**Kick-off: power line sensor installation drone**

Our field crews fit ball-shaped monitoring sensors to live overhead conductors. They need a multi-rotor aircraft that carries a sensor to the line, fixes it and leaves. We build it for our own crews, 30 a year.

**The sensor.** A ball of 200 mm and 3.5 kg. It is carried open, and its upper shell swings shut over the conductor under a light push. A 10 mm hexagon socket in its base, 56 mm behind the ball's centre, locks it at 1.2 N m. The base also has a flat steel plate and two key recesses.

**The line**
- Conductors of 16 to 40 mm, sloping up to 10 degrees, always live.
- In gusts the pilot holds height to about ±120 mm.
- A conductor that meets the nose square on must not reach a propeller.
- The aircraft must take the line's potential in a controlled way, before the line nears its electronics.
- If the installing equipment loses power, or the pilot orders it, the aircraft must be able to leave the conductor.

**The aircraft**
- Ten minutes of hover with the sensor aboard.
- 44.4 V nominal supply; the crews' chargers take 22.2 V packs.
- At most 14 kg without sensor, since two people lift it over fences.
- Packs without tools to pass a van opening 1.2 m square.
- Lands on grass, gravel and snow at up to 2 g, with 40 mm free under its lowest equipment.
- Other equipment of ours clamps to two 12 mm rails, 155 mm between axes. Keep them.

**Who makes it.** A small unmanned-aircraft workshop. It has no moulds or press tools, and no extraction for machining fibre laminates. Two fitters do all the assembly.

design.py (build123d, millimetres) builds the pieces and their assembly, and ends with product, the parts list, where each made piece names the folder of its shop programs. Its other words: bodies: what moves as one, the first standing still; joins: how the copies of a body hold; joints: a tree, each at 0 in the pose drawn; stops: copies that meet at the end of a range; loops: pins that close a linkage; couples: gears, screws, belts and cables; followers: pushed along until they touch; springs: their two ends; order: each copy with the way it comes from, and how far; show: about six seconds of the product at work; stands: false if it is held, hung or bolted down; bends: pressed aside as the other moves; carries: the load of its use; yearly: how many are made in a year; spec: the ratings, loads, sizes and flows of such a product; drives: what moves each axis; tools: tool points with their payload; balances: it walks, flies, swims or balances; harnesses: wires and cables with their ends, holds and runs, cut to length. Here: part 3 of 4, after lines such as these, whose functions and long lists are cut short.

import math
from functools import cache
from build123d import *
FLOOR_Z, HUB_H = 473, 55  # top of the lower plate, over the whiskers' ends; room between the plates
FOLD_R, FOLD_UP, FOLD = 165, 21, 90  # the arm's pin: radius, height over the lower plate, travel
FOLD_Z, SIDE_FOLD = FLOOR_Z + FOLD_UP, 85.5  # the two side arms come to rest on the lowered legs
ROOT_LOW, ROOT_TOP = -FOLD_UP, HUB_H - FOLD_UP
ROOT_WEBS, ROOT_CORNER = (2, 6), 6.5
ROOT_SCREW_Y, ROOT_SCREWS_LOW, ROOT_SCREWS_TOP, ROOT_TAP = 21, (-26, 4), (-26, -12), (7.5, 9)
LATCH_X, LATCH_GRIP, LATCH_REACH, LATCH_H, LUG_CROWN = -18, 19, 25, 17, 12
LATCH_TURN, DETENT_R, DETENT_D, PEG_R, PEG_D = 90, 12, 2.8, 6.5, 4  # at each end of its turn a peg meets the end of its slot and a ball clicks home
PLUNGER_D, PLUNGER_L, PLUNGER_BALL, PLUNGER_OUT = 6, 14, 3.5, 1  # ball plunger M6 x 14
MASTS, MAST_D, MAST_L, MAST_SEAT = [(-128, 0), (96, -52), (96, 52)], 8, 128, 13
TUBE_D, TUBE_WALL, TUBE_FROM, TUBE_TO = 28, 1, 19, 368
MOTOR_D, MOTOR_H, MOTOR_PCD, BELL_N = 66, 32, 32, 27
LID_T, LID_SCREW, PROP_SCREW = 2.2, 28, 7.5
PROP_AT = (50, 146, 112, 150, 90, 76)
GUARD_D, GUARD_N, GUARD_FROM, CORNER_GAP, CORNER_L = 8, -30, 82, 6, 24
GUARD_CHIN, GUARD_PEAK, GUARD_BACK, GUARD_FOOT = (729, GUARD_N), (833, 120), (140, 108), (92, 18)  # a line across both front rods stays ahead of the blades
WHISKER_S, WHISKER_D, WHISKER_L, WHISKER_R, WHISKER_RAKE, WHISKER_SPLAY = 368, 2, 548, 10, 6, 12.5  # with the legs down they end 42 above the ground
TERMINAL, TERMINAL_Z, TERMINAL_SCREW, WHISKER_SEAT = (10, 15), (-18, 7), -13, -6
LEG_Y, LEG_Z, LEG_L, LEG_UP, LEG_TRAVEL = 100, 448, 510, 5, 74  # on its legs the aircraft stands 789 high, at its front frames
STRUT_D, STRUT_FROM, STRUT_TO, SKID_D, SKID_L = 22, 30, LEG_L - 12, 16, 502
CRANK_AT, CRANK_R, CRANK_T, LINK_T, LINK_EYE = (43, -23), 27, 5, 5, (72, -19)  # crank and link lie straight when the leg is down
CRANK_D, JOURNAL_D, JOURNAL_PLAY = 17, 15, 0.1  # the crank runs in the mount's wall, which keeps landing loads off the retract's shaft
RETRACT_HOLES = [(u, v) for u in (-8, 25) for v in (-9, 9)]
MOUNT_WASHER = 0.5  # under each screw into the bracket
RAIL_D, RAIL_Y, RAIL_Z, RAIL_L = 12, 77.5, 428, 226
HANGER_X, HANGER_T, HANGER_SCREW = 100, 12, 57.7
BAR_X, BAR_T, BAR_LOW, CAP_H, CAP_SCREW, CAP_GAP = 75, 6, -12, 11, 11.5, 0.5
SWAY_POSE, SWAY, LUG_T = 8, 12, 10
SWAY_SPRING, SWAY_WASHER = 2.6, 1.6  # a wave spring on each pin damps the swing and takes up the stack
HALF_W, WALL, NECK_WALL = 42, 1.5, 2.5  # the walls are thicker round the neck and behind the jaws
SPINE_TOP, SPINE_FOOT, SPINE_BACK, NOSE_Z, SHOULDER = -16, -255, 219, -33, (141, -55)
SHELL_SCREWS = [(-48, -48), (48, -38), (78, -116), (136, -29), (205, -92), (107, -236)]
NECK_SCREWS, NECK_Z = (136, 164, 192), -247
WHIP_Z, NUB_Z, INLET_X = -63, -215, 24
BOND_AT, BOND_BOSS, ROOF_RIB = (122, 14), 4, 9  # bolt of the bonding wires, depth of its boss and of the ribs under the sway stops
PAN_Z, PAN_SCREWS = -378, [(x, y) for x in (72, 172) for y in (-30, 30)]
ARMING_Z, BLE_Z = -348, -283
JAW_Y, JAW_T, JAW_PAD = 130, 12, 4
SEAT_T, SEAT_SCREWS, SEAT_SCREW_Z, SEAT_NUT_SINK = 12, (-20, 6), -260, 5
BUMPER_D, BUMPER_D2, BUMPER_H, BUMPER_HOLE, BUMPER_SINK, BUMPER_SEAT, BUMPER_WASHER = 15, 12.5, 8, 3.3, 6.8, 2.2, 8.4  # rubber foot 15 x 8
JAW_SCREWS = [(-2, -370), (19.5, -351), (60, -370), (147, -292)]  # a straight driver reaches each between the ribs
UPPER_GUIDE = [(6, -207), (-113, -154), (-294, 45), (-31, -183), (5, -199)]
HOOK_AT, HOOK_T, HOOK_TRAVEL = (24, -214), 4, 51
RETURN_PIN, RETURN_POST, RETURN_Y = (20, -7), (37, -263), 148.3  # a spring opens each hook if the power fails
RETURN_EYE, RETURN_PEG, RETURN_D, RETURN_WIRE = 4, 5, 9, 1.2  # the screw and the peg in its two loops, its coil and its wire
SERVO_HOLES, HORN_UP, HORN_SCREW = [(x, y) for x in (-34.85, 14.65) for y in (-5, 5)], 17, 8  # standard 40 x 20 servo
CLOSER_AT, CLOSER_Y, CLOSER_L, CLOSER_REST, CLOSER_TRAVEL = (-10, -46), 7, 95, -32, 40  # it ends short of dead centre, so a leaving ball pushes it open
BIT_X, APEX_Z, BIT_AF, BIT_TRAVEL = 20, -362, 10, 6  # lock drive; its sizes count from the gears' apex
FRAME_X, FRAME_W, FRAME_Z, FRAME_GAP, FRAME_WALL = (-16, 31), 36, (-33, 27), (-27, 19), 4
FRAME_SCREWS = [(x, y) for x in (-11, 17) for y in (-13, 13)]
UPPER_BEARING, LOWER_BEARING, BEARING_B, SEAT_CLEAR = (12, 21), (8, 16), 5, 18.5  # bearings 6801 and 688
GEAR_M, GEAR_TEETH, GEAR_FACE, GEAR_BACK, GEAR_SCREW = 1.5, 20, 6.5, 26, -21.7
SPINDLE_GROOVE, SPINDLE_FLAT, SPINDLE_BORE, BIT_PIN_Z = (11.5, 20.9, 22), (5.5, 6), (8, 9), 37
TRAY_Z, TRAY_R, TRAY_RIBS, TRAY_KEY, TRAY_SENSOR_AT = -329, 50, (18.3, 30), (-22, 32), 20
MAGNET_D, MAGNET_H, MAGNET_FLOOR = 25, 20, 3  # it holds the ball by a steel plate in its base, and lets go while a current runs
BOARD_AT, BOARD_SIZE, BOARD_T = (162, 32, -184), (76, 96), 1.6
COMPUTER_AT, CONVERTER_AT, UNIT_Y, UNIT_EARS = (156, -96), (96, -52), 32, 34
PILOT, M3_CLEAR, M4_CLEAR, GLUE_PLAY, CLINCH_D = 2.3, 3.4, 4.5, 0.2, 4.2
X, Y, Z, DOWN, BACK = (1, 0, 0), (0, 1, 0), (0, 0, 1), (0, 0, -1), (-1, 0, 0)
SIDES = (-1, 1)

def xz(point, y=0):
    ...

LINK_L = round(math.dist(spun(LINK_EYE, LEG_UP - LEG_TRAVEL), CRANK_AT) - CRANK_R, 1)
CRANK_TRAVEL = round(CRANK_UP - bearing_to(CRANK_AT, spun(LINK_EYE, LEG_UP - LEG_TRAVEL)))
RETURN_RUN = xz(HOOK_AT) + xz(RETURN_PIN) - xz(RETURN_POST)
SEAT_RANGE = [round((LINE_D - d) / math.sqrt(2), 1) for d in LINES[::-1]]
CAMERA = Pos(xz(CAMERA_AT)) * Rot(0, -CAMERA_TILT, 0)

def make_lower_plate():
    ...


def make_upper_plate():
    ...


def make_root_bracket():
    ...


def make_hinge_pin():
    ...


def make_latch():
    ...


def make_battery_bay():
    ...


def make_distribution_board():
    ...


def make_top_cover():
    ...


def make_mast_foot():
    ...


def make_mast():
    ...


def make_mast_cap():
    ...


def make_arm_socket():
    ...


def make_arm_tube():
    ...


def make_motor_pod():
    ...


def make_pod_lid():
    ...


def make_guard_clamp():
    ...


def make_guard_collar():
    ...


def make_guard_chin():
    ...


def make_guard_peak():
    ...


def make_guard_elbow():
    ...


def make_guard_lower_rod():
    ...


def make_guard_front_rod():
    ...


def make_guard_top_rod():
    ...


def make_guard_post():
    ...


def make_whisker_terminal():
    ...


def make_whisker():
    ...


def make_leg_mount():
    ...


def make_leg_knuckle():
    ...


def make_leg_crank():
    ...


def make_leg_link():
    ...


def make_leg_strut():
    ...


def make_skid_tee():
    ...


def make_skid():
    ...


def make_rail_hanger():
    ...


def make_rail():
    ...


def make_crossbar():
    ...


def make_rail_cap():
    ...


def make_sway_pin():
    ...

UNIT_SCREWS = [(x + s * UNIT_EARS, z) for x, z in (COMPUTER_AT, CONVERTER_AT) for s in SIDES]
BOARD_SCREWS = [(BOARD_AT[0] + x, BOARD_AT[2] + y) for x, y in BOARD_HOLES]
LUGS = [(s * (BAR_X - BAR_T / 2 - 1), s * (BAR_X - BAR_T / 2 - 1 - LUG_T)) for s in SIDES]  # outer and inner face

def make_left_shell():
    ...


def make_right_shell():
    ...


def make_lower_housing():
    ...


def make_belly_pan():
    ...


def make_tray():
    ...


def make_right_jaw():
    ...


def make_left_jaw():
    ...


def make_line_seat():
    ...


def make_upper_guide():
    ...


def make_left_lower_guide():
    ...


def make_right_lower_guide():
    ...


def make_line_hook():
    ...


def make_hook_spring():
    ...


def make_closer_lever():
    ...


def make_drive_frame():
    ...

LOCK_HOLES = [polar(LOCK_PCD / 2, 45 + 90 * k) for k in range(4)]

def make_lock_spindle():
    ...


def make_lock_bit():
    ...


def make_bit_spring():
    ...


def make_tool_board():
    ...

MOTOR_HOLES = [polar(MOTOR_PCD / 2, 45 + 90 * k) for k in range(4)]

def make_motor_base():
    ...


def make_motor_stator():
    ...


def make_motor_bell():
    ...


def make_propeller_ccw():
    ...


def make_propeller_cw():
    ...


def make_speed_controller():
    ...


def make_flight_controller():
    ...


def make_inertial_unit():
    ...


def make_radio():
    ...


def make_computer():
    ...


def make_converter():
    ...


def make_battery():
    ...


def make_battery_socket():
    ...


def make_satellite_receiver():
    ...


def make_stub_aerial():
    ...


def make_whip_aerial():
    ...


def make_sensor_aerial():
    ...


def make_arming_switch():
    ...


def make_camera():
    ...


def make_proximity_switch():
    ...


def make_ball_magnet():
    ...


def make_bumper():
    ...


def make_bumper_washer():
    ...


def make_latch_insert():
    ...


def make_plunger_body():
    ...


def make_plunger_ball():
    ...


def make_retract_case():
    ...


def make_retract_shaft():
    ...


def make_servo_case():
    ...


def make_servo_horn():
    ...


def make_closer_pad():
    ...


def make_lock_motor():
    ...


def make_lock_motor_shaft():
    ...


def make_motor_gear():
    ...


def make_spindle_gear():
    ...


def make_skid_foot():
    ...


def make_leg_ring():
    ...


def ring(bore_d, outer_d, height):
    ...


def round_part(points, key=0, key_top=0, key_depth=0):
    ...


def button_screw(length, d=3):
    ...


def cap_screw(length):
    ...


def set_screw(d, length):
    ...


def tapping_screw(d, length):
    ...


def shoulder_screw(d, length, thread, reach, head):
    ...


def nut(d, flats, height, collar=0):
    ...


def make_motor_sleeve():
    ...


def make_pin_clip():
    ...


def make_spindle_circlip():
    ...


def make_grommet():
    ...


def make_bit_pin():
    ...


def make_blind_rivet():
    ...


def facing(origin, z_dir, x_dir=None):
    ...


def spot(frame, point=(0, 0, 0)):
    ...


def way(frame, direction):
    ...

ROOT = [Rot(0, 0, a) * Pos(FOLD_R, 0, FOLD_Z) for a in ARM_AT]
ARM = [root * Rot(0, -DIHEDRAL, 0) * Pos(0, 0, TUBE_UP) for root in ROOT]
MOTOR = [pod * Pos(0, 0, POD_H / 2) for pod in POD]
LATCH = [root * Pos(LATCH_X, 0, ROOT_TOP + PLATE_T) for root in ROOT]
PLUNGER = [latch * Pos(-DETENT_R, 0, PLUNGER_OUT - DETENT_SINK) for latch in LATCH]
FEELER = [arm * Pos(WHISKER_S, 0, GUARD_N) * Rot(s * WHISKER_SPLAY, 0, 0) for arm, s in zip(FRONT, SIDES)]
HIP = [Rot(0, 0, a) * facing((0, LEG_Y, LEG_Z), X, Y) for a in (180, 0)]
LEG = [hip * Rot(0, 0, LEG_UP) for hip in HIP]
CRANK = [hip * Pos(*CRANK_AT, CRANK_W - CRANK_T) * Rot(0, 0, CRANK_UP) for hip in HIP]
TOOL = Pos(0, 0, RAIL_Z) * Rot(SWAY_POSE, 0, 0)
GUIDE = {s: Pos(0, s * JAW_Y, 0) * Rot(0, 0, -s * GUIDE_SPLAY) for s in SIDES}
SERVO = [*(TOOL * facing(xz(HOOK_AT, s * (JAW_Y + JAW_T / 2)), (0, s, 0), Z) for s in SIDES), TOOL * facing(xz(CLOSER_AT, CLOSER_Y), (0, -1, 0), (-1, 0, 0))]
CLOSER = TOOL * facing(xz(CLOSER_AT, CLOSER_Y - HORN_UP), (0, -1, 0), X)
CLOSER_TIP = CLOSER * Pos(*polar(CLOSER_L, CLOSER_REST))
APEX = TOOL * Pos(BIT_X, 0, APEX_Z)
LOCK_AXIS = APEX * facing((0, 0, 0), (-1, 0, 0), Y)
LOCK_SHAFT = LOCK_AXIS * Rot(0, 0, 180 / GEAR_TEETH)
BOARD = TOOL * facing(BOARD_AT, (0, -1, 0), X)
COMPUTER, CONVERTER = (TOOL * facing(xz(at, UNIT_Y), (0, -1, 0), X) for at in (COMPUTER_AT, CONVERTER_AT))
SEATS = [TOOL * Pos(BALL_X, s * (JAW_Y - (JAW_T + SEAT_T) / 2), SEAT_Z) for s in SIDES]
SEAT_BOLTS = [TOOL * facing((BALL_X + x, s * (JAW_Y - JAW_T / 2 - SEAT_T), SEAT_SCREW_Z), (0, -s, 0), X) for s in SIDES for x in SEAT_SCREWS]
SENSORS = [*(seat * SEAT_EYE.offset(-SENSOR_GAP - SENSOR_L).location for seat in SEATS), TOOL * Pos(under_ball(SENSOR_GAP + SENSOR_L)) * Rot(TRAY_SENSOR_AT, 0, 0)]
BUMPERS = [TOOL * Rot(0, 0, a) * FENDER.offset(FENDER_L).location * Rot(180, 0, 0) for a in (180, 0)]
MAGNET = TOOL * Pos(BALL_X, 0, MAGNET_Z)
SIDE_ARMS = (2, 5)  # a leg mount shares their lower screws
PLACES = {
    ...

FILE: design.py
    "Rail hanger": [facing((s * HANGER_X, 0, RAIL_Z), X, Y) for s in SIDES],
    "Hanger screw": [Pos(s * HANGER_X, t * HANGER_SCREW, FLOOR_Z) for s in SIDES for t in SIDES],
    "Rail": [facing((-RAIL_L / 2, s * RAIL_Y, RAIL_Z), X) for s in SIDES],
    "Crossbar": [facing((s * BAR_X - BAR_T / 2, 0, RAIL_Z), X, Y) for s in SIDES],
    "Rail cap": [facing((s * BAR_X - BAR_T / 2, t * RAIL_Y, RAIL_Z), X, Y) for s in SIDES for t in SIDES],
    "Cap screw": [facing((s * BAR_X, t * RAIL_Y + u * CAP_SCREW, RAIL_Z + BAR_LOW), DOWN) for s in SIDES for t in SIDES for u in SIDES],
    "Sway bush": [TOOL * facing((outer, 0, 0), (s, 0, 0)) for s, (outer, _) in zip(SIDES, LUGS)],
    "Right shell": [TOOL],
    "Left shell": [TOOL],
    "Shell screw": [TOOL * facing(xz(at, -4), (0, -1, 0)) for at in SHELL_SCREWS],
    "Neck screw": [TOOL * facing((x, s * HALF_W, NECK_Z), (0, s, 0)) for s in SIDES for x in NECK_SCREWS],
    "Bond screw": [TOOL * Pos(*BOND_AT, SPINE_TOP)],
    "Bond nut": [TOOL * facing((*BOND_AT, SPINE_TOP - BOND_BOSS), DOWN)],
    "Grommet": [TOOL * Pos(INLET_X, 0, SPINE_TOP)],
    "Camera": [TOOL * CAMERA],
    "Whip aerial": [TOOL * Pos(SPINE_BACK + 2, 0, WHIP_Z)],
    "Tool board": [BOARD],
    "Computer": [COMPUTER],
    "Converter": [CONVERTER],
    "Board screw": [TOOL * facing(xz(at, UNIT_Y - BOARD_T), (0, -1, 0)) for at in BOARD_SCREWS + UNIT_SCREWS],
    "Lower housing": [TOOL],
    "Belly pan": [TOOL],
    "Pan screw": [TOOL * facing((x, y, PAN_Z - 3), DOWN) for x, y in PAN_SCREWS],
    "Arming switch": [TOOL * facing((206, 0, ARMING_Z), X)],
    "Switch nut": [TOOL * facing((201, 0, ARMING_Z), (-1, 0, 0), Y)],
    "Sensor aerial": [TOOL * Pos(218.5, 0, BLE_Z)],
    "Aerial nut": [TOOL * facing((214, 0, BLE_Z), (-1, 0, 0), Y)],
    "Tray": [TOOL],
    "Tray screw": [TOOL * Pos(BIT_X + x, y, TRAY_Z + 4) for x, y in FRAME_SCREWS],
    "Ball magnet": [MAGNET],
    "Magnet screw": [MAGNET * facing((0, 0, -MAGNET_FLOOR), DOWN)],
    "Left jaw": [TOOL],
    "Right jaw": [TOOL],
    "Jaw screw": [TOOL * facing(xz(at, s * (HALF_W + JAW_PAD)), (0, s, 0)) for s in SIDES for at in JAW_SCREWS],
    "Line seat": SEATS,
    "Seat washer": SEAT_BOLTS,
    "Seat screw": [bolt * Pos(0, 0, 0.8) for bolt in SEAT_BOLTS],
    "Seat nut": [bolt * facing((0, 0, SEAT_NUT_SINK - SEAT_T - JAW_T), DOWN, X) for bolt in SEAT_BOLTS],
    "Bumper": BUMPERS,
    "Bumper washer": BUMPERS,
    "Bumper screw": [bumper * facing((0, 0, -BUMPER_SEAT), DOWN) for bumper in BUMPERS],
    "Proximity switch": SENSORS,
    "Upper guide": [TOOL * GUIDE[s] for s in SIDES],
    "Left lower guide": [TOOL],
    "Right lower guide": [TOOL],
    "Servo case": SERVO,
    "Servo horn": SERVO,
    "Servo screw": [servo * Pos(x, y, 2.5) for servo in SERVO for x, y in SERVO_HOLES],
    "Horn screw": [servo * Pos(s * HORN_SCREW, 0, HORN_UP + HOOK_T) for servo in SERVO for s in SIDES],
    "Line hook": [TOOL * facing(xz(HOOK_AT, s * (JAW_Y + JAW_T / 2 + HORN_UP + HOOK_T / 2) + HOOK_T / 2), (0, -1, 0), X) for s in SIDES],
    "Spring screw": [TOOL * facing(xz(HOOK_AT, s * (JAW_Y + JAW_T / 2 + HORN_UP)) + xz(RETURN_PIN), (0, -s, 0)) for s in SIDES],
    "Hook spring": [TOOL * facing(xz(RETURN_POST, s * RETURN_Y), RETURN_RUN, Vector(Y).cross(RETURN_RUN)) * Pos(0, 0, -(RETURN_PEG + RETURN_WIRE) / 2) for s in SIDES],
    "Closer lever": [CLOSER],
    "Closer pad": [CLOSER_TIP * facing((0, 0, 0), DOWN)],
    "Pad screw": [CLOSER_TIP * Pos(0, 0, HOOK_T)],
    "Drive frame": [APEX],
    "Lock motor": [LOCK_AXIS * Pos(0, 0, -FRAME_X[1])],
    "Lock motor shaft": [LOCK_SHAFT * Pos(0, 0, -FRAME_X[1])],
    "Lock motor screw": [LOCK_AXIS * Pos(x, y, FRAME_WALL - FRAME_X[1]) for x, y in LOCK_HOLES],
    "Motor gear": [LOCK_SHAFT],
    "Spindle gear": [APEX],
    "Gear screw": [frame * facing((-flat - 5, 0, GEAR_SCREW), (-1, 0, 0)) for frame, flat in ((LOCK_SHAFT, 3), (APEX, SPINDLE_FLAT[0]))],
    "Lock spindle": [APEX],
    "Upper inner ring": [APEX * Pos(0, 0, FRAME_Z[1] - BEARING_B)],
    "Upper outer ring": [APEX * Pos(0, 0, FRAME_Z[1] - BEARING_B)],
    "Lower inner ring": [APEX * Pos(0, 0, FRAME_Z[0])],
    "Lower outer ring": [APEX * Pos(0, 0, FRAME_Z[0])],
    "Spindle circlip": [APEX * Pos(0, 0, SPINDLE_GROOVE[2] - 1)],
    "Spindle seal": [TOOL * Pos(BIT_X, 0, TRAY_Z - 4)],
    "Bit spring": [APEX * Pos(0, 0, SPINDLE_BORE[1])],
    "Lock bit": [APEX],
    "Bit pin": [APEX * facing((-7, 0, BIT_PIN_Z), X, Z)],
}


def placed(name, piece):
    return [place * piece for place in PLACES[name]]


if __name__ == "__main__":
    assembly = Compound(children=[
        *placed("Lower plate", make_lower_plate()),  # Lower plate
        *placed("Upper plate", make_upper_plate()),  # Upper plate
        *placed("Root bracket", make_root_bracket()),  # Root bracket
        *placed("Lower hub screw", button_screw(8)),  # Lower hub screw
        *placed("Upper hub screw", button_screw(8)),  # Upper hub screw
        *placed("Hinge pin", make_hinge_pin()),  # Hinge pin
        *placed("Sway pin", make_sway_pin()),  # Sway pin
        *placed("Pin clip", make_pin_clip()),  # Pin clip
        *placed("Sway spring", ring(7, 10, SWAY_SPRING)),  # Sway spring
        *placed("Sway washer", ring(6.4, 12, SWAY_WASHER)),  # Sway washer
        *placed("Latch", make_latch()),  # Latch
        *placed("Latch washer", ring(5.3, 10, 0.5)),  # Latch washer

        *placed("Latch screw", shoulder_screw(5, 10, 4, 8, 9)),  # Latch screw
        *placed("Latch insert", make_latch_insert()),  # Latch insert
        *placed("Plunger body", make_plunger_body()),  # Plunger body
        *placed("Plunger ball", make_plunger_ball()),  # Plunger ball
        *placed("Battery bay", make_battery_bay()),  # Battery bay
        *placed("Bay screw", tapping_screw(2.9, 9.5)),  # Bay screw
        *placed("Battery", make_battery()),  # Battery
        *placed("Battery socket", make_battery_socket()),  # Battery socket
        *placed("Standoff", ring(3, CLINCH_D, 8)),  # Standoff
        *placed("Distribution board", make_distribution_board()),  # Distribution board
        *placed("Bus screw", button_screw(8)),  # Bus screw
        *placed("Clinch nut", round_part([(1.5, -0.9), (2.1, -0.9), (2.1, 0), (3.15, 0), (3.15, 1.5), (1.5, 1.5)])),  # Clinch nut
        *placed("Flight controller", make_flight_controller()),  # Flight controller
        *placed("Inertial unit", make_inertial_unit()),  # Inertial unit
        *placed("Radio", make_radio()),  # Radio
        *placed("Top cover", make_top_cover()),  # Top cover
        *placed("Cover screw", button_screw(6)),  # Cover screw
        *placed("Mast foot", make_mast_foot()),  # Mast foot
        *placed("Mast screw", tapping_screw(2.9, 9.5)),  # Mast screw
        *placed("Mast", make_mast()),  # Mast
        *placed("Mast cap", make_mast_cap()),  # Mast cap
        *placed("Satellite receiver", make_satellite_receiver()),  # Satellite receiver
        *placed("Stub aerial", make_stub_aerial()),  # Stub aerial
        *placed("Aerial screw", button_screw(8)),  # Aerial screw
        *placed("Arm socket", make_arm_socket()),  # Arm socket
        *placed("Arm tube", make_arm_tube()),  # Arm tube
        *placed("Blind rivet", make_blind_rivet()),  # Blind rivet
        *placed("Front pod", make_motor_pod()),  # Front pod
        *placed("Motor pod", make_motor_pod()),  # Motor pod
        *placed("Pod bolt", cap_screw(20)),  # Pod bolt
        *placed("Pod nut", nut(3, 5.5, 2.4, collar=4)),  # Pod nut
        *placed("Pod lid", make_pod_lid()),  # Pod lid
        *placed("Lid screw", tapping_screw(2.9, 9.5)),  # Lid screw
        *placed("Speed controller", make_speed_controller()),  # Speed controller
        *placed("Controller screw", tapping_screw(2.2, 6.5)),  # Controller screw
        *placed("Motor base", make_motor_base()),  # Motor base
        *placed("Motor stator", make_motor_stator()),  # Motor stator
        *placed("Motor bell", make_motor_bell()),  # Motor bell
        *placed("Motor sleeve", make_motor_sleeve()),  # Motor sleeve
        *placed("Motor screw", button_screw(10)),  # Motor screw
        *placed("Propeller CCW", make_propeller_ccw()),  # Propeller CCW
        *placed("Propeller CW", make_propeller_cw()),  # Propeller CW
        *placed("Propeller screw", button_screw(16)),  # Propeller screw
        *placed("Guard collar", make_guard_collar()),  # Guard collar
        *placed("Guard clamp", make_guard_clamp()),  # Guard clamp
        *placed("Guard bolt", cap_screw(20)),  # Guard bolt
        *placed("Guard nut", nut(3, 5.5, 2.4, collar=4)),  # Guard nut
        *placed("Guard lower rod", make_guard_lower_rod()),  # Guard lower rod
        *placed("Guard front rod", make_guard_front_rod()),  # Guard front rod
        *placed("Guard top rod", make_guard_top_rod()),  # Guard top rod
        *placed("Guard post", make_guard_post()),  # Guard post
        *placed("Guard chin", make_guard_chin()),  # Guard chin
        *placed("Guard peak", make_guard_peak()),  # Guard peak
        *placed("Guard elbow", make_guard_elbow()),  # Guard elbow
        *placed("Whisker terminal", make_whisker_terminal()),  # Whisker terminal
        *placed("Terminal screw", set_screw(3, 5)),  # Terminal screw
        *placed("Whisker", make_whisker()),  # Whisker
        *placed("Leg mount", make_leg_mount()),  # Leg mount
        *placed("Inner mount screw", button_screw(12)),  # Inner mount screw
        *placed("Mount washer", ring(3.2, 7, MOUNT_WASHER)),  # Mount washer
        *placed("Outer mount screw", button_screw(16)),  # Outer mount screw
        *placed("Retract case", make_retract_case()),  # Retract case
        *placed("Retract shaft", make_retract_shaft()),  # Retract shaft
        *placed("Retract screw", button_screw(16)),  # Retract screw
        *placed("Leg crank", make_leg_crank()),  # Leg crank
        *placed("Crank screw", set_screw(3, 5)),  # Crank screw
        *placed("Leg link", make_leg_link()),  # Leg link
        *placed("Link screw", shoulder_screw(5, 6, 4, 5, 8)),  # Link screw
        *placed("Eye screw", shoulder_screw(5, 30, 4, 5, 8)),  # Eye screw
        *placed("Leg knuckle", make_leg_knuckle()),  # Leg knuckle
        *placed("Leg strut", make_leg_strut()),  # Leg strut
        *placed("Leg ring", make_leg_ring()),  # Leg ring
        *placed("Skid tee", make_skid_tee()),  # Skid tee
        *placed("Skid", make_skid()),  # Skid
        *placed("Skid bolt", button_screw(16)),  # Skid bolt
        *placed("Skid nut", nut(3, 5.5, 2.4, collar=4)),  # Skid nut
        *placed("Skid foot", make_skid_foot()),  # Skid foot
        *placed("Rail hanger", make_rail_hanger()),  # Rail hanger
        *placed("Hanger screw", tapping_screw(4.2, 13)),  # Hanger screw
        *placed("Rail", make_rail()),  # Rail
        *placed("Crossbar", make_crossbar()),  # Crossbar
        *placed("Rail cap", make_rail_cap()),  # Rail cap
        *placed("Cap screw", cap_screw(20)),  # Cap screw
        *placed("Sway bush", round_part([(3.02, -9), (3.5, -9), (4, -8.5), (4, 0), (6, 0), (6, 0.95), (3.02, 0.95)])),  # Sway bush
        *placed("Right shell", make_right_shell()),  # Right shell
        *placed("Left shell", make_left_shell()),  # Left shell
        *placed("Shell screw", tapping_screw(2.9, 13)),  # Shell screw
        *placed("Neck screw", tapping_screw(2.9, 9.5)),  # Neck screw
        *placed("Bond screw", button_screw(12)),  # Bond screw
        *placed("Bond nut", nut(3, 5.5, 2.4, collar=4)),  # Bond nut
        *placed("Grommet", make_grommet()),  # Grommet
        *placed("Camera", make_camera()),  # Camera
        *placed("Whip aerial", make_whip_aerial()),  # Whip aerial
        *placed("Tool board", make_tool_board()),  # Tool board
        *placed("Computer", make_computer()),  # Computer
        *placed("Converter", make_converter()),  # Converter
        *placed("Board screw", tapping_screw(2.9, 9.5)),  # Board screw
        *placed("Lower housing", make_lower_housing()),  # Lower housing
        *placed("Belly pan", make_belly_pan()),  # Belly pan
        *placed("Pan screw", tapping_screw(2.9, 13)),  # Pan screw
        *placed("Arming switch", make_arming_switch()),  # Arming switch
        *placed("Switch nut", nut(12, 14, 2)),  # Switch nut
        *placed("Sensor aerial", make_sensor_aerial()),  # Sensor aerial
        *placed("Aerial nut", nut(6, 10, 3)),  # Aerial nut
        *placed("Tray", make_tray()),  # Tray
        *placed("Tray screw", button_screw(16)),  # Tray screw
        *placed("Ball magnet", make_ball_magnet()),  # Ball magnet
        *placed("Magnet screw", button_screw(10, d=4)),  # Magnet screw
        *placed("Left jaw", make_left_jaw()),  # Left jaw
        *placed("Right jaw", make_right_jaw()),  # Right jaw
        *placed("Jaw screw", tapping_screw(2.9, 13)),  # Jaw screw
        *placed("Line seat", make_line_seat()),  # Line seat
        *placed("Seat washer", ring(3.2, 9, 0.8)),  # Seat washer
        *placed("Seat screw", cap_screw(25)),  # Seat screw
        *placed("Seat nut", nut(3, 5.5, 2.4, collar=4)),  # Seat nut
        *placed("Bumper", make_bumper()),  # Bumper
        *placed("Bumper washer", make_bumper_washer()),  # Bumper washer
        *placed("Bumper screw", tapping_screw(2.9, 9.5)),  # Bumper screw
        *placed("Proximity switch", make_proximity_switch()),  # Proximity switch
        *placed("Upper guide", make_upper_guide()),  # Upper guide
        *placed("Left lower guide", make_left_lower_guide()),  # Left lower guide
        *placed("Right lower guide", make_right_lower_guide()),  # Right lower guide
        *placed("Servo case", make_servo_case()),  # Servo case
        *placed("Servo horn", make_servo_horn()),  # Servo horn
        *placed("Servo screw", tapping_screw(2.9, 9.5)),  # Servo screw
        *placed("Horn screw", button_screw(8)),  # Horn screw
        *placed("Line hook", make_line_hook()),  # Line hook
        *placed("Spring screw", shoulder_screw(4, 8, 3, 4, 6)),  # Spring screw
        *placed("Hook spring", make_hook_spring()),  # Hook spring
        *placed("Closer lever", make_closer_lever()),  # Closer lever
        *placed("Closer pad", make_closer_pad()),  # Closer pad
        *placed("Pad screw", button_screw(8, d=4)),  # Pad screw
        *placed("Drive frame", make_drive_frame()),  # Drive frame
        *placed("Lock motor", make_lock_motor()),  # Lock motor
        *placed("Lock motor shaft", make_lock_motor_shaft()),  # Lock motor shaft
        *placed("Lock motor screw", button_screw(8)),  # Lock motor screw
        *placed("Motor gear", make_motor_gear()),  # Motor gear
        *placed("Spindle gear", make_spindle_gear()),  # Spindle gear
        *placed("Gear screw", set_screw(4, 5)),  # Gear screw
        *placed("Lock spindle", make_lock_spindle()),  # Lock spindle
        *placed("Upper inner ring", ring(12, 14.9, BEARING_B)),  # Upper inner ring
        *placed("Upper outer ring", ring(15.4, 21, BEARING_B)),  # Upper outer ring
        *placed("Lower inner ring", ring(8, 10.6, BEARING_B)),  # Lower inner ring
        *placed("Lower outer ring", ring(11, 16, BEARING_B)),  # Lower outer ring
        *placed("Spindle circlip", make_spindle_circlip()),  # Spindle circlip
        *placed("Spindle seal", round_part([(8, 2.5), (9.5, 0), (12, 0), (12, 4), (9, 4), (8, 3)])),  # Spindle seal
        *placed("Bit spring", make_bit_spring()),  # Bit spring
        *placed("Lock bit", make_lock_bit()),  # Lock bit
        *placed("Bit pin", make_bit_pin()),  # Bit pin
    ])


def each(*names):
    return [f"{name}-{i + 1}" for name in names for i in range(len(PLACES[name]))]


def share(k, count, *names):
    """The copies of these pieces that belong to the k-th of count like sub-assemblies."""
    return [c for name in names for c in each(name)[k * len(PLACES[name]) // count:(k + 1) * len(PLACES[name]) // count]]


def made(material, finish, *names, **more):
    return {name: {"folder": name.lower().replace(" ", "_"), "material": material, "finish": finish, **more} for name in names}


def standard(size, *names, finish="blackened stainless steel"):
    return {name: {"bought": size, "finish": finish} for name in names}


def unit(what, material, finish, grams, **more):
    return {"bought": what, "material": material, "finish": finish, "grams": grams, **more}


def carbon(d, *names, supplied="cut to length"):
    return {name: {"bought": f"roll-wrapped carbon fibre tube {d} x {d - 2 * TUBE_WALL}, {supplied}", "material": "carbon fibre", "finish": "#202023 plastic"} for name in names}


def thread(d, start, end, male=False):
    return {"male": male, "d": d, "pitch": {3: 0.5, 4: 0.7, 6: 1, 12: 0.75}[d], "from": list(start), "to": list(end)}


def put(copies, frame=Location(), toward=Z, travel=30, **more):
    return {"put": [copies] if isinstance(copies, str) else copies, "from": way(frame, toward), "travel": travel, **more}


def drive_in(copies, travel=25, toward=Z):
    """Steps that bring each copy in along its own axis; those that point the same way share a step."""
    steps = {}
    for copy in copies:
        name, _, number = copy.rpartition("-")
        step = put([], PLACES[name][int(number) - 1], toward, travel)
        steps.setdefault(tuple(round(v, 3) for v in step["from"]), step)["put"].append(copy)
    return list(steps.values())


def hinge(name, on, frame, axis=Z, **more):
    return {"name": name, "type": "hinge", "on": on, "moves": name, "at": spot(frame), "axis": way(frame, axis), **more}


def slide(*where, **more):
    return {**hinge(*where, **more), "type": "slide"}


def run_of(start, end):
    return (xz(end) - xz(start)).normalized()


ALUMINIUM, HARD_ALUMINIUM, BLACK = "aluminium 6061-T6", "aluminium 7075-T6", "black anodised"
BLACK_PAINT, GREY_PAINT, PALE_PAINT = "#17171a paint", "#45464c paint", "#7c7d80 paint"
OUTRUNNER = "brushless outrunner motor 6010, 130 KV, 50 V, 25 A"
RETRACT_UNIT = "retract servo with worm gear and end sensing, 12 V, 0.6 A, 7 rpm, 1.5 N m, 46 x 32"
SERVO_UNIT = "sealed servo, standard size, steel gears, 12 V, 3.2 N m, 2.5 A, with round horn"
LOCK_UNIT = "planetary gear motor 36 mm, 51:1, 12 V, 110 rpm, 1.5 N m, encoder"
BUMPER_UNIT = "rubber foot 15 x 8, screw hole M3, 5 kg"
PLUNGER_UNIT = "ball plunger M6 x 14, slot, stainless, 7 to 14 N"

PIECES = {
    **made(HARD_ALUMINIUM, BLACK, "Lower plate", "Upper plate", "Hinge pin"),
    **made(ALUMINIUM, BLACK, "Crossbar", "Closer lever"),
    **made(ALUMINIUM, BLACK, "Line hook", threads=[thread(3, (*RETURN_PIN, HOOK_T), (*RETURN_PIN, 0))]),
    **made(ALUMINIUM, "aluminium", "Guard clamp"),
    **made(ALUMINIUM, BLACK, "Root bracket", threads=[
        *(thread(3, (x, s * ROOT_SCREW_Y, z), (x, s * ROOT_SCREW_Y, z + up * ROOT_TAP[0])) for xs, z, up in ((ROOT_SCREWS_LOW, ROOT_LOW, 1), (ROOT_SCREWS_TOP, ROOT_TOP, -1)) for x in xs for s in SIDES),
        thread(4, (LATCH_X, 0, ROOT_TOP), (LATCH_X, 0, ROOT_TOP - ROOT_WEBS[1]))]),
    **made(HARD_ALUMINIUM, BLACK, "Leg crank", threads=[thread(4, (CRANK_R, 0, CRANK_T), (CRANK_R, 0, 0)), thread(3, (-CRANK_D / 2, 0, CRANK_T / 2), (-3, 0, CRANK_T / 2))]),
    **made(HARD_ALUMINIUM, BLACK, "Leg link", threads=[thread(4, (LINK_L, 0, LINK_T), (LINK_L, 0, 0))]),
    **made(ALUMINIUM, BLACK, "Rail cap", threads=[thread(3, (s * CAP_SCREW, CAP_GAP, BAR_T / 2), (s * CAP_SCREW, CAP_H, BAR_T / 2)) for s in SIDES]),
    **made(ALUMINIUM, "aluminium", "Whisker terminal", threads=[thread(3, (0, TERMINAL[1] / 2, TERMINAL_SCREW), (0, WHISKER_D / 2, TERMINAL_SCREW))]),
    **made(ALUMINIUM, "aluminium", "Drive frame", threads=[thread(3, (x, y, FRAME_Z[1]), (x, y, FRAME_GAP[1])) for x, y in FRAME_SCREWS]),
    **made("stainless steel 303", "stainless steel", "Sway pin", "Lock spindle"),
    **made("stainless steel 420", "stainless steel", "Lock bit"),
    **made("stainless steel 304", "stainless steel", "Bit spring", "Hook spring"),
    **made("stainless spring steel 301", "stainless steel", "Whisker", flexible=True),
    **made("stainless steel 420", "#303034 paint", "Upper guide", "Left lower guide", "Right lower guide"),
    **made("PA12", "#17171a plastic", "Battery bay"),
    **made("PA12", BLACK_PAINT, "Mast foot", "Mast cap", "Arm socket", "Motor pod", "Pod lid", "Leg mount", "Leg knuckle", "Skid tee", "Rail hanger"),
    **made("PA12", "#9c1420 paint", "Front pod", folder="motor_pod"),
    **made("PA12", "#7a1418 plastic", "Latch"),
    **made("PA12", "#8a4a38 paint", "Top cover"),
    **made("PA12", GREY_PAINT, "Left shell", "Right shell", "Lower housing", "Belly pan", "Guard collar", "Guard chin", "Guard peak", "Guard elbow"),
    **made("PA12", PALE_PAINT, "Left jaw", "Right jaw", "Line seat", "Tray"),
    **made("FR4", "green", "Distribution board", "Tool board"),
    # Every screw in a metal thread, but for those in locking nuts, is set with medium thread locker.
    **standard("ISO7380 M3x6", "Cover screw"),
    **standard("ISO7380 M3x8", "Lower hub screw", "Upper hub screw", "Bus screw", "Aerial screw", "Horn screw", "Lock motor screw"),
    **standard("ISO7380 M3x10", "Motor screw"),
    **standard("ISO7380 M3x12", "Inner mount screw", "Bond screw"),
    **standard("ISO7380 M3x16", "Tray screw", "Propeller screw", "Outer mount screw", "Retract screw", "Skid bolt"),
    **standard("ISO7380 M4x8", "Pad screw"),
    **standard("ISO7380 M4x10", "Magnet screw"),
    **standard("ISO4762 M3x20", "Pod bolt", "Guard bolt", "Cap screw"),
    **standard("ISO4762 M3x25", "Seat screw"),
    **standard("ISO10511 M3", "Pod nut", "Guard nut", "Skid nut", "Seat nut", "Bond nut"),
    **standard("ISO7089 M3", "Mount washer"),
    **standard("ISO7089 M6", "Sway washer"),
    **standard("INSERT M6x8", "Latch insert", finish="brass"),
    **standard("TAPPING 2.2x6.5", "Controller screw"),
    **standard("TAPPING 2.9x9.5", "Bay screw", "Mast screw", "Lid screw", "Neck screw", "Board screw", "Servo screw", "Bumper screw"),
    **standard("TAPPING 2.9x13", "Shell screw", "Pan screw", "Jaw screw"),
    **standard("TAPPING 4.2x13", "Hanger screw"),
    **standard("ISO4026 M3x5", "Terminal screw", "Crank screw"),
    **standard("ISO4026 M4x5", "Gear screw"),
    **standard("DIN6799 5", "Pin clip"),
    **standard("ISO4035 M6", "Aerial nut"),
    **standard("STANDOFF M3x8", "Standoff", finish="stainless steel"),  # these and the clinch nuts are of the hardened grade, for 7075 sheet
    **standard("CLINCH M3", "Clinch nut", finish="stainless steel"),
    **standard("BEARING 6801", "Upper inner ring", "Upper outer ring", finish="stainless steel"),
    **standard("BEARING 688", "Lower inner ring", "Lower outer ring", finish="stainless steel"),
    **carbon(TUBE_D, "Arm tube", supplied="cut to length, with its two rivet holes drilled by the supplier"),
    **carbon(STRUT_D, "Leg strut"),
    **carbon(SKID_D, "Skid"),
    **carbon(RAIL_D, "Rail"),
    **carbon(MAST_D, "Mast"),
    **carbon(GUARD_D, "Guard lower rod", "Guard front rod", "Guard top rod", "Guard post"),
    "Plunger body": unit(PLUNGER_UNIT, "stainless steel", "stainless steel", 2.4, threads=[thread(PLUNGER_D, (0, 0, PLUNGER_L), (0, 0, 0), male=True)]),
    "Plunger ball": unit(PLUNGER_UNIT, "hardened stainless steel", "stainless steel", 0.2),
    "Motor sleeve": unit("flanged compression limiter for M3, knurled, 3.2 x 5 x 4, flange 8 x 1", "aluminium", "aluminium", 0.25),
    "Sway spring": unit("crest-to-crest wave spring 7 x 10, 5 free, 35 N at 2.6", "stainless spring steel 301", "stainless steel", 0.4),
    "Seat washer": unit("large washer ISO7093 M3, 9 x 0.8, stainless", "stainless steel", "stainless steel", 0.35),
    "Bumper": unit(BUMPER_UNIT, "rubber", "black rubber", 1.23),
    "Bumper washer": unit(BUMPER_UNIT, "zinc steel", "zinc steel", 0.37),
    "Leg ring": unit("rubber collar for 22 mm tube, 32 x 6", "rubber EPDM", "black rubber", 3),
    "Ball magnet": unit("permanent holding magnet with release coil, 25 x 20, 70 N, 12 V 3.2 W, potted, with leads", "mild steel", "zinc steel", 60, threads=[thread(4, (0, 0, 0), (0, 0, 9))]),
    "Latch screw": unit("shoulder screw 5 x 10, M4, A2", "stainless steel", "stainless steel", 4, threads=[thread(4, (0, 0, 0), (0, 0, -8), male=True)]),
    **{name: unit(f"precision shoulder screw 5 x {length}, M4 x 5, A2-70", "stainless steel", "stainless steel", grams, threads=[thread(4, (0, 0, 0), (0, 0, -5), male=True)]) for name, length, grams in (("Link screw", 6, 2.8), ("Eye screw", 30, 6.5))},
    "Spring screw": unit("precision shoulder screw 4 x 8, M3 x 4, A2-70", "stainless steel", "stainless steel", 1.6, threads=[thread(3, (0, 0, 0), (0, 0, -4), male=True)]),
    "Bit pin": unit("slotted spring pin ISO 8752 3 x 14, heavy duty, stainless", "stainless spring steel 301", "stainless steel", 0.5, flexible=True),
    "Switch nut": unit("thin panel nut M12x0.75, hexagon 14, 2 thick, brass", "brass", "nickel", 1.1, threads=[thread(12, (0, 0, 0), (0, 0, 2))]),
    "Latch washer": unit("wave spring washer 5.3 x 10, strip 0.2, 1.1 free, 35 N at 0.5", "stainless spring steel 301", "stainless steel", 0.1),
    "Blind rivet": unit("blind rivet 3.2 x 8, dome, stainless, grip 3 to 5", "stainless steel", "blackened stainless steel", 0.75, set=True),
    "Sway bush": unit("flanged plain bush 6 x 8 x 10, flange 12, plastic", "filled pa6", "dark grey plastic", 0.4),
    "Grommet": unit("rubber grommet for a 12 mm hole, 12 x 8, 1.5 mm panel", "rubber EPDM", "black rubber", 0.9),
    "Spindle circlip": unit("shaft circlip DIN 471 12 x 1, groove 11.5 x 1.1", "stainless spring steel 301", "stainless steel", 0.5, flexible=True),
    "Spindle seal": unit("shaft seal 16 x 24 x 4, NBR", "rubber NBR", "black rubber", 2),
    "Skid foot": unit("landing skid end cap for 16 mm tube", "rubber EPDM", "black rubber", 12),
    "Closer pad": unit("rubber buffer 15 x 20, one tapped hole M4", "rubber NR", "black rubber", 7, threads=[thread(4, (0, 0, 0), (0, 0, 6))]),
    "Motor base": unit(OUTRUNNER, "aluminium 7075", BLACK, 40, threads=[thread(3, (x, y, 0), (x, y, 5)) for x, y in MOTOR_HOLES]),
    "Motor stator": unit(OUTRUNNER, "copper on silicon steel", "copper", 110),
    "Motor bell": unit(OUTRUNNER, "aluminium and steel", BLACK, 80, threads=[thread(3, (0, s * PROP_SCREW, MOTOR_H), (0, s * PROP_SCREW, MOTOR_H - 5.6)) for s in SIDES]),
    "Propeller CCW": unit("folding propeller 21 x 7 with hub, counter-clockwise", "carbon-filled pa6", "black plastic", 58),
    "Propeller CW": unit("folding propeller 21 x 7 with hub, clockwise", "carbon-filled pa6", "black plastic", 58),
    "Speed controller": unit("brushless speed controller 12S, 50 V, 40 A, with position light", "aluminium", BLACK, 30),
    "Battery": unit("flight battery 6S LiPo 22.2 V 4.5 Ah with protection board, thermistor and isolated CAN port, in a hard case, copper shielded", "lithium polymer in PC", "#8a5446 paint", 595),
    "Battery socket": unit("battery blade connector for boards, 2 poles, 60 A, and 2 data pins", "pa6", "black plastic", 6),
    "Flight controller": unit("flight controller with inertial unit and barometer, 12 V 5 W", "aluminium", "grey anodised", 66),
    "Inertial unit": unit("inertial measuring unit, CAN, 5 V", "aluminium", "grey anodised", 40),
    "Radio": unit("control and video radio link 2.4 GHz, 12 V 6 W", "aluminium", BLACK, 45),
    "Satellite receiver": unit("GNSS receiver with compass, CAN, 5 V", "ASA", "#b4b6ba plastic", 35),
    "Stub aerial": unit("stub antenna 2.4 GHz with coax lead", "ASA", "black plastic", 14, threads=[thread(3, (0, 0, 0), (0, 0, 8))]),
    "Whip aerial": unit("right-angle whip antenna 868 MHz with coax lead", "ASA", "black plastic", 20),
    "Sensor aerial": unit("right-angle stub antenna 2.4 GHz with coax lead", "ASA", "black plastic", 8, threads=[thread(6, (0, 0, 0), (-10, 0, 0), male=True)]),
    "Arming switch": unit("panel push button 12 mm, latching, raised, sealed, 2 A, with leads", "aluminium", BLACK, 14, threads=[thread(12, (0, 0, 0), (0, 0, -13), male=True)]),
    "Camera": unit("wide-angle depth camera module, 120 by 100 degrees, USB, 5 V 1.5 W", "aluminium", BLACK, 20),
    "Computer": unit("guidance computer in a finned case with 868 MHz and Bluetooth radios, 12 V 8 W", "aluminium", BLACK, 85),
    "Converter": unit("DC-DC converter 30-60 V to 12 V, 20 A, potted", "aluminium", "aluminium", 90),
    "Proximity switch": unit("inductive proximity sensor 8 x 16, range 2 mm on all metals, NPN, 5 V, with lead", "stainless steel", "stainless steel", 5),
    "Retract case": unit(RETRACT_UNIT, "zinc alloy", "black paint", 147, threads=[thread(3, (u, v, 0), (u, v, -6)) for u, v in RETRACT_HOLES]),
    "Retract shaft": unit(RETRACT_UNIT, "stainless steel", "stainless steel", 8),
    "Servo case": unit(SERVO_UNIT, "aluminium", BLACK, 64),
    "Servo horn": unit(SERVO_UNIT, "aluminium", BLACK, 5, threads=[thread(3, (s * HORN_SCREW, 0, HORN_UP), (s * HORN_SCREW, 0, 12.5)) for s in SIDES]),
    "Lock motor": unit(LOCK_UNIT, "steel and zinc", "zinc steel", 410, threads=[thread(3, (x, y, 0), (x, y, -7)) for x, y in LOCK_HOLES]),
    "Lock motor shaft": unit(LOCK_UNIT, "steel C45", "steel", 11),
    **{name: unit(f"mitre gear, module 1.5, 20 teeth, case-hardened, bore {d}", "case-hardening steel 16MnCr5", "blackened steel", grams, threads=[thread(4, (-10, 0, GEAR_SCREW), (-d / 2, 0, GEAR_SCREW))]) for name, d, grams in (("Motor gear", 8, 42), ("Spindle gear", 12, 35))},
}

ARMS, PAIR, HANDS = range(6), range(2), ("left", "right")
PROPS = [f"Propeller {('CCW', 'CW')[k % 2]}-{k // 2 + 1}" for k in ARMS]
PODS = each("Front pod", "Motor pod")
JAWS, LOWER_GUIDES = each("Left jaw", "Right jaw"), each("Left lower guide", "Right lower guide")
ARM_PIECES = ("Arm socket", "Arm tube", "Blind rivet", "Pod bolt", "Pod nut", "Pod lid", "Lid screw", "Speed controller", "Controller screw", "Motor base", "Motor stator", "Motor sleeve", "Motor screw")
GUARD_PIECES = [name for name in PLACES if name.startswith(("Guard", "Whisker", "Terminal"))]

BODIES = {
    "airframe": ["Lower plate-1"],
    **{f"arm {k + 1}": [PODS[k], *share(k, 6, *ARM_PIECES), *share(k, 2, *GUARD_PIECES)] for k in ARMS},
    **{f"latch {k + 1}": share(k, 6, "Latch", "Latch insert", "Plunger body") for k in ARMS},
    **{f"detent {k + 1}": share(k, 6, "Plunger ball") for k in ARMS},
    **{f"rotor {k + 1}": [PROPS[k], *share(k, 6, "Motor bell", "Propeller screw")] for k in ARMS},
    **{f"{HANDS[k]} leg": share(k, 2, "Leg knuckle", "Leg strut", "Leg ring", "Skid tee", "Skid", "Skid bolt", "Skid nut", "Skid foot") for k in PAIR},
    **{f"{HANDS[k]} retract": share(k, 2, "Retract shaft", "Leg crank", "Crank screw", "Link screw") for k in PAIR},
    **{f"{HANDS[k]} link": share(k, 2, "Leg link", "Eye screw") for k in PAIR},
    "tool": [*each("Right shell", "Left shell", "Sway bush", "Shell screw", "Neck screw", "Bond screw", "Bond nut", "Grommet", "Camera", "Whip aerial", "Tool board", "Computer", "Converter", "Board screw",
                   "Lower housing", "Belly pan", "Pan screw", "Arming switch", "Switch nut", "Sensor aerial", "Aerial nut", "Tray", "Tray screw", "Ball magnet", "Magnet screw", "Left jaw", "Right jaw", "Jaw screw",
                   "Seat washer", "Seat screw", "Seat nut", "Bumper", "Bumper washer", "Bumper screw", "Upper guide", "Left lower guide", "Right lower guide", "Servo case", "Servo screw", "Hook spring",
                   "Drive frame", "Lock motor", "Lock motor screw", "Upper outer ring", "Lower outer ring", "Spindle seal"), "Proximity switch-3"],
    **{f"{HANDS[k]} seat": [f"Line seat-{k + 1}", f"Proximity switch-{k + 1}"] for k in PAIR},
    **{f"{HANDS[k]} hook": [*share(k, 2, "Line hook", "Spring screw"), *share(k, 3, "Servo horn", "Horn screw")] for k in PAIR},
    "closer": [*each("Closer lever", "Closer pad", "Pad screw"), *share(2, 3, "Servo horn", "Horn screw")],
    "lock motor": ["Lock motor shaft-1", "Motor gear-1", "Gear screw-1"],
    "spindle": [*each("Lock spindle", "Spindle gear", "Upper inner ring", "Lower inner ring", "Spindle circlip", "Bit spring", "Bit pin"), "Gear screw-2"],
    "bit": ["Lock bit-1"],
}

JOINS = [
    *([c, "Lower plate-1", "press"] for c in each("Standoff") + each("Clinch nut")[4:]),
    *([c, "Upper plate-1", "press"] for c in each("Clinch nut")[:4]),
    *([c, "Upper plate-1", "glue"] for c in each("Flight controller", "Inertial unit", "Radio")),  # double-sided damping tape
    *([c, "Distribution board-1", "solder"] for c in each("Battery socket")),
    *([*share(k, 6, a, b), how] for k in ARMS for a, b, how in (("Battery", "Battery bay", "snap"), ("Arm tube", "Arm socket", "glue"), ("Latch insert", "Latch", "press"))),
    *([f"Arm tube-{k + 1}", PODS[k], "clamp"] for k in ARMS),
    *([c, PODS[k], "press"] for k in ARMS for c in share(k, 6, "Motor sleeve")),
    *([*share(k, 3, a, b), "glue"] for k in range(3) for a, b in (("Mast", "Mast foot"), ("Mast", "Mast cap"), ("Satellite receiver", "Mast cap"))),
    *([f"{a}-{k + 1}", f"{b}-{k + 1}", "clamp"] for k in PAIR for a in ("Guard collar", "Guard clamp") for b in ("Arm tube", "Guard lower rod")),
    *([*share(k, 2, a, b), "glue"] for k in PAIR for a, b in (
        ("Guard lower rod", "Guard chin"), ("Guard front rod", "Guard chin"), ("Guard front rod", "Guard peak"), ("Guard top rod", "Guard peak"), ("Guard top rod", "Guard elbow"),
        ("Guard post", "Guard elbow"), ("Guard post", "Guard collar"), ("Guard lower rod", "Whisker terminal"),
        ("Leg strut", "Leg knuckle"), ("Leg strut", "Skid tee"))),
    *([*share(k, 2, "Skid tee", "Skid"), "clamp"] for k in PAIR),
    *([c, f"Skid-{k + 1}", "press"] for k in PAIR for c in share(k, 2, "Skid foot")),
    *([*share(k, 2, "Leg ring", "Leg strut"), "press"] for k in PAIR),
    *([a, b, "glue"] for a in each("Rail") for b in each("Rail hanger")),
    *([half, f"Rail-{k % 2 + 1}", "clamp"] for k, cap in enumerate(each("Rail cap")) for half in (cap, f"Crossbar-{k // 2 + 1}")),
    *([c, "Right shell-1", "press"] for c in each("Sway bush")),
    *([c, JAWS[k], "glue"] for k in PAIR for c in (f"Upper guide-{k + 1}", LOWER_GUIDES[k])),  # conductive epoxy, which bonds them to the jaw's coat
    *([f"Proximity switch-{k + 1}", f"Line seat-{k + 1}", "glue"] for k in PAIR),
    ["Proximity switch-3", "Tray-1", "glue"],
    ["Spindle seal-1", "Lower housing-1", "press"],
    ["Upper outer ring-1", "Drive frame-1", "press"],
    ["Lower outer ring-1", "Drive frame-1", "glue"],
    *([c, "Lock spindle-1", "press"] for c in each("Upper inner ring", "Lower inner ring", "Bit pin")),
]

LEGS_DOWN = {f"{hand} retract": -CRANK_TRAVEL for hand in HANDS}
JOINTS = [
    *(hinge(f"latch {k + 1}", "airframe", LATCH[k], range=[0, LATCH_TURN], holds_by=[f"Plunger ball-{k + 1}", "Upper plate-1"]) for k in ARMS),
    *(slide(f"detent {k + 1}", f"latch {k + 1}", PLUNGER[k], range=[0, PLUNGER_OUT]) for k in ARMS),
    # With the legs taken off, the side arms fold as far as the others
    *(hinge(f"arm {k + 1}", "airframe", ROOT[k], Y, range=[0, SIDE_FOLD if k in SIDE_ARMS else FOLD], lifted=True, holds_by=share(k, 6, "Latch", "Arm socket"),
            after={f"latch {k + 1}": LATCH_TURN, f"rotor {k + 1}": -PROP_AT[k], "tool": -SWAY_POSE, **(LEGS_DOWN if k in SIDE_ARMS else {})}) for k in ARMS),
    *(hinge(f"rotor {k + 1}", f"arm {k + 1}", MOTOR[k]) for k in ARMS),
    hinge("tool", "airframe", TOOL, X, range=[-SWAY - SWAY_POSE, SWAY - SWAY_POSE], holds_by="load"),
    # A leg that meets the tool off plumb pushes it to the middle by its bumper
    *(hinge(f"{HANDS[k]} retract", "airframe", CRANK[k], range=[-CRANK_TRAVEL, 0], after={"tool": -SWAY_POSE}) for k in PAIR),
    *(hinge(f"{HANDS[k]} link", f"{HANDS[k]} retract", PLACES["Leg link"][k]) for k in PAIR),
    *(hinge(f"{HANDS[k]} leg", "airframe", HIP[k], range=[-LEG_TRAVEL, 0], after={"tool": -SWAY_POSE}) for k in PAIR),
    *(hinge(f"{HANDS[k]} hook", "tool", PLACES["Line hook"][k], range=[0, HOOK_TRAVEL]) for k in PAIR),
    *(slide(f"{HANDS[k]} seat", "tool", SEATS[k], range=SEAT_RANGE, holds_by=[f"Line seat-{k + 1}", JAWS[k]]) for k in PAIR),
    hinge("closer", "tool", CLOSER, DOWN, range=[0, CLOSER_TRAVEL]),
    hinge("lock motor", "tool", LOCK_AXIS * Pos(0, 0, -FRAME_X[1])),
    hinge("spindle", "tool", APEX),
    slide("bit", "spindle", APEX * Pos(0, 0, BIT_PIN_Z), DOWN, range=[0, BIT_TRAVEL]),
]

STOPS = [
    *({"joint": f"latch {k + 1}", "at": at, "between": [f"Latch-{k + 1}", "Upper plate-1"]} for k in ARMS for at in (0, LATCH_TURN)),
    *({"joint": f"{HANDS[k]} seat", "at": at, "between": share(k, 2, "Line seat", "Seat screw")[:2]} for k in PAIR for at in SEAT_RANGE),
    *({"joint": f"arm {k + 1}", "at": 0, "between": share(k, 6, "Arm socket", "Root bracket")} for k in ARMS),
    *({"joint": f"arm {k + 1}", "at": FOLD, "between": [f"Arm socket-{k + 1}", "Lower plate-1"]} for k in ARMS if k not in SIDE_ARMS),
    *({"joint": f"arm {k + 1}", "at": SIDE_FOLD, "between": [PODS[k], strut]} for k, strut in zip(SIDE_ARMS, each("Leg strut"))),
    *({"joint": "tool", "at": s * SWAY - SWAY_POSE, "between": [shell, "Crossbar-2"]} for s, shell in zip(SIDES, each("Left shell", "Right shell"))),
    {"joint": "bit", "at": 0, "between": ["Lock bit-1", "Bit pin-1"]},
    {"joint": "bit", "at": BIT_TRAVEL, "between": ["Lock bit-1", "Lock spindle-1"]},
]

DRIVES = [
    *({"joint": f"rotor {k + 1}", "by": share(k, 6, "Motor stator", "Motor bell"), "rated": 0.9, "peak": 1.6, "speed": 30000} for k in ARMS),
    *({"joint": f"{HANDS[k]} retract", "by": share(k, 2, "Retract case", "Retract shaft"), "rated": 1.5, "peak": 2.5, "speed": 42, "brake": True} for k in PAIR),
    *({"joint": joint, "by": share(k, 3, "Servo case", "Servo horn"), "rated": 1.1, "peak": 3.2, "speed": 300} for k, joint in enumerate(("left hook", "right hook", "closer"))),
    {"joint": "lock motor", "by": ["Lock motor-1", "Lock motor shaft-1"], "rated": 1.5, "peak": 4.5, "speed": 660},
]


def arm_steps(k):
    def own(*names):
        return share(k, 6, *names)

    return [
        {"group": f"arm {k + 1}", "steps": [
            {"put": own("Arm socket")}, put(own("Arm tube"), ARM[k], X, 50), *drive_in(own("Blind rivet")[:1]),
            *(put(c, ARM[k], X, 320) for c in share(k, 2, "Guard collar", "Guard clamp")),
            put(PODS[k], ARM[k], X, 50), *drive_in(own("Pod bolt")), *drive_in(own("Pod nut")), *drive_in(own("Blind rivet")[1:]),
            *drive_in(own("Motor sleeve")), put(own("Motor base", "Motor stator", "Motor bell"), ARM[k]), *drive_in(own("Motor screw")),
            put(own("Speed controller"), ARM[k], DOWN), *drive_in(own("Controller screw"))]},
        put(f"@arm {k + 1}", ROOT[k], X, 60), *drive_in([f"Hinge pin-{k + 1}"], 55), *drive_in([f"Pin clip-{k + 1}"], 15, BACK)]


def guard_steps(k):
    def own(*names):
        return share(k, 2, *names)

    return [
        put(own("Guard lower rod"), ARM[k], X, 240), *(step for c in own("Guard bolt", "Guard nut") for step in drive_in([c], 40)),
        put(own("Whisker terminal"), ARM[k], X, 370), put(own("Whisker"), FEELER[k], DOWN, 20), *drive_in(own("Terminal screw")), put(own("Guard chin"), ARM[k], X),
        *(put(c, ARM[k], run_of(GUARD_CHIN, GUARD_PEAK)) for c in own("Guard front rod", "Guard peak")),
        *(put(c, ARM[k], run_of(GUARD_FOOT, GUARD_BACK)) for c in own("Guard post", "Guard elbow")),
        put(own("Guard top rod"), ARM[k], run_of(GUARD_BACK, GUARD_PEAK), 710)]


def leg_steps(k):
    def own(*names):
        return share(k, 2, *names)

    return [
        put(own("Leg mount"), toward=DOWN), *drive_in(own("Mount washer"), 80), *drive_in(own("Inner mount screw", "Outer mount screw"), 80),
        put(own("Retract case", "Retract shaft"), HIP[k], DOWN), *drive_in(own("Retract screw")),
        put(own("Leg crank"), HIP[k]), *drive_in(own("Crank screw")), put(own("Leg link"), HIP[k]), *drive_in(own("Link screw")),
        {"group": f"{HANDS[k]} leg", "steps": [
            {"put": own("Leg knuckle")}, put(own("Leg strut"), LEG[k], X, 60), put(own("Leg ring"), LEG[k], X, 210), put(own("Skid tee"), LEG[k], X, 50), put(own("Skid"), LEG[k], Z, 320),
            *drive_in(own("Skid bolt", "Skid nut", "Skid foot"), 40)]},
        put(f"@{HANDS[k]} leg", toward=DOWN, travel=60), *drive_in([f"Hinge pin-{k + 7}"], 55), *drive_in([f"Pin clip-{k + 7}"], 15, BACK), *drive_in(own("Eye screw"), 45)]

def jaw_steps(k):
    out = (0, SIDES[k], 0)
    return [
        {"group": f"{HANDS[k]} jaw", "steps": [
            {"put": [JAWS[k]]}, *drive_in(share(k, 2, "Seat nut")), *drive_in(share(k, 2, "Bumper", "Bumper washer"), toward=DOWN), *drive_in(share(k, 2, "Bumper screw")),
            put(f"Line seat-{k + 1}", SEAT_BOLTS[2 * k]), *drive_in([f"Proximity switch-{k + 1}", *share(k, 2, "Seat washer")]), *drive_in(share(k, 2, "Seat screw"), 30)]},
        put(f"@{HANDS[k]} jaw", TOOL, out), *drive_in(share(k, 2, "Jaw screw")),
        put(share(k, 3, "Servo case", "Servo horn"), TOOL, out, 40), *drive_in(share(k, 3, "Servo screw")),
        put(f"Upper guide-{k + 1}", TOOL * GUIDE[SIDES[k]], run_of(*UPPER_GUIDE[:2]), 45), put(LOWER_GUIDES[k], TOOL, out),
        {"group": f"{HANDS[k]} hook", "steps": [{"put": [f"Line hook-{k + 1}"]}, *drive_in([f"Spring screw-{k + 1}"])]},
        put(f"@{HANDS[k]} hook", TOOL, out), *drive_in(share(k, 3, "Horn screw")), put(f"Hook spring-{k + 1}", PLACES["Hook spring"][k], X)]


OPEN_SIDE = (0, -1, 0)
TOOL_STEPS = [
    {"put": ["Lower housing-1"]},
    put(each("Arming switch", "Sensor aerial"), TOOL, X), *drive_in(each("Switch nut", "Aerial nut")),
    {"group": "lock drive", "steps": [
        {"put": ["Drive frame-1"]}, put(each("Lock motor", "Lock motor shaft"), TOOL, X), *drive_in(each("Lock motor screw"), 55),
        put("Motor gear-1", TOOL, BACK, 50), *drive_in(["Gear screw-1"]), put("Spindle gear-1", TOOL, BACK, 40),
        {"group": "spindle", "steps": [{"put": ["Lock spindle-1"]}, put(each("Upper inner ring", "Upper outer ring"), TOOL, DOWN, 65), put("Spindle circlip-1", TOOL, DOWN, 60)]},
        put("@spindle", TOOL, Z, 70), put(each("Lower inner ring", "Lower outer ring"), TOOL, DOWN), *drive_in(["Gear screw-2"]),
        put("Bit spring-1", TOOL, Z, 40), put("Lock bit-1", TOOL), *drive_in(["Bit pin-1"])]},
    put("@lock drive", TOOL, DOWN, 100), put("Spindle seal-1", TOOL, Z, 45), put("Tray-1", TOOL, Z, 45), *drive_in(each("Tray screw"), 50), put("Proximity switch-3", SENSORS[2], DOWN),
    put("Ball magnet-1", TOOL), *drive_in(["Magnet screw-1"]),
    *jaw_steps(0), *jaw_steps(1),
    {"group": "spine", "steps": [
        {"put": ["Right shell-1"]}, *drive_in(each("Sway bush", "Bond screw")), *drive_in(["Bond nut-1"]),
        put(each("Tool board", "Computer", "Converter", "Camera", "Whip aerial", "Grommet"), TOOL, OPEN_SIDE, 50), *drive_in(each("Board screw")),
        put(["Servo case-3", "Servo horn-3"], TOOL, OPEN_SIDE, 50), *drive_in(share(2, 3, "Servo screw")),
        {"group": "closer", "steps": [{"put": ["Closer lever-1"]}, put("Closer pad-1", TOOL, Y), *drive_in(["Pad screw-1"])]},
        put("@closer", TOOL, OPEN_SIDE), *drive_in(share(2, 3, "Horn screw"))]},
    put("@spine", TOOL, Y, 55), *drive_in(share(1, 2, "Neck screw")),
    put("Left shell-1", TOOL, OPEN_SIDE, 55), *drive_in(each("Shell screw") + share(0, 2, "Neck screw"), 55),
    put("Belly pan-1", TOOL, DOWN), *drive_in(each("Pan screw"), 45),
    put(each("Crossbar")), *drive_in(each("Sway spring")), *drive_in(each("Sway pin"), 30), *drive_in(each("Sway washer"), 10, DOWN), *drive_in(each("Pin clip")[8:], 15, BACK),
]

ORDER = [
    {"put": ["Lower plate-1"]}, put(each("Standoff"), toward=DOWN), *drive_in(each("Clinch nut")[4:]),
    put(each("Root bracket")), *drive_in(each("Lower hub screw")),
    {"group": "bus", "steps": [{"put": ["Distribution board-1"]}, put(each("Battery socket"))]}, put("@bus", travel=70), *drive_in(each("Bus screw")),
    put(each("Battery bay"), travel=70), *drive_in(each("Bay screw"), 12),
    *leg_steps(0), *leg_steps(1),
    {"group": "rails", "steps": [{"put": ["Rail hanger-1"]}, put(each("Rail"), toward=X), put("Rail hanger-2", toward=X)]}, put("@rails", toward=DOWN, travel=80), *drive_in(each("Hanger screw")),
    *(step for k in ARMS for step in arm_steps(k)),
    *(step for k in ARMS for step in (put(f"Pod lid-{k + 1}", ARM[k], DOWN, 15), *drive_in(share(k, 6, "Lid screw"), 12))),
    {"group": "deck", "steps": [
        {"put": ["Upper plate-1"]}, *drive_in(each("Clinch nut")[:4]),
        put(each("Flight controller", "Inertial unit", "Radio", "Mast foot", "Stub aerial")), *drive_in(each("Mast screw", "Aerial screw")),
        put(each("Mast")), put(each("Mast cap")), put(each("Satellite receiver"))]},
    put("@deck"), *drive_in(each("Upper hub screw")), put(each("Latch")), put(each("Latch insert")), put(each("Latch washer")), *drive_in(each("Latch screw")), put(each("Plunger body", "Plunger ball")),
    {"put": ["Top cover-1"], "path": [[0, 0, 70], [0, -200, 0]]}, *drive_in(each("Cover screw")),
    put(each("Rail cap"), travel=12), {"group": "tool", "steps": TOOL_STEPS}, put("@tool", toward=DOWN, travel=80), *drive_in(each("Cap screw")),
    *(step for k in ARMS for step in (put(PROPS[k], ARM[k], Z, 15), *drive_in(share(k, 6, "Propeller screw")))),
    *guard_steps(0), *guard_steps(1),
    *drive_in(each("Battery"), 90, X),
]


def flying(seconds, until, **moves):
    rotors = {f"rotor {k + 1}": (-1) ** k * 720 * until for k in ARMS}
    return {"move": {**rotors, **{name.replace("_", " "): to for name, to in moves.items()}}, "seconds": seconds, "steady": True}


SHOW = [
    flying(1, 1, tool=-SWAY_POSE, left_hook=HOOK_TRAVEL, right_hook=HOOK_TRAVEL),
    flying(1, 2, closer=CLOSER_TRAVEL, bit=BIT_TRAVEL),
    flying(1, 3, lock_motor=660, bit=0),
    flying(1, 4, closer=0, left_hook=0, right_hook=0),
    flying(2.5, 6.5, **LEGS_DOWN),
]


# Wiring

def on_board(board, ref, **more):
    return {"board": f"{board} board-1", "ref": ref, **more}


def end(copy, by, frame, at, out, row=Y, **more):
    return {"on": copy, "by": by, "at": spot(frame, at), "out": way(frame, out), "row": way(frame, row), **more}


def tie(copy, frame, at, along):
    return {"tie": copy, "at": spot(frame, at), "along": way(frame, along)}


def taped(copy, frame, at, along):
    return {"by": "tape", "on": copy, "at": spot(frame, at), "along": way(frame, along)}


def run(frame, *via, **more):
    return {"via": [spot(frame, v) if isinstance(v, tuple) else v for v in via], **more}


def wires(a, b, nets, size, amps=0.05, first=1):
    """Wires from pin first onward of end a to pin 1 onward of end b. Supply is red and return black, and only these and the motor and magnet wires carry the amps."""
    signal = iter(("white", "yellow", "green", "blue", "orange", "violet", "grey", "brown") * 2)
    colours = ["black" if net == "GND" else "red" if net[0] in "+V" and net != "VSENSE" else next(signal) for net in nets.split()]
    return [[net, f"{a}.{first + i}", f"{b}.{i + 1}", f"{size} {colour}", amps if colour in ("red", "black") or net.startswith(("MOTOR", "MAGNET")) else 0.01]
            for i, (net, colour) in enumerate(zip(nets.split(), colours))]


def link(name, after, a, b, way_between, holds=None, **conductors):
    return {"name": name, "after": after, "ends": {"a": a, "b": b}, "holds": holds or {}, "runs": [way_between], **conductors}


CAN_BUS = wires("a", "b", "+5V CAN_H CAN_L GND", "AWG28", 0.15)
COAX = [{"kind": "coax", "d": 1.13, "from": "a", "to": "b"}]
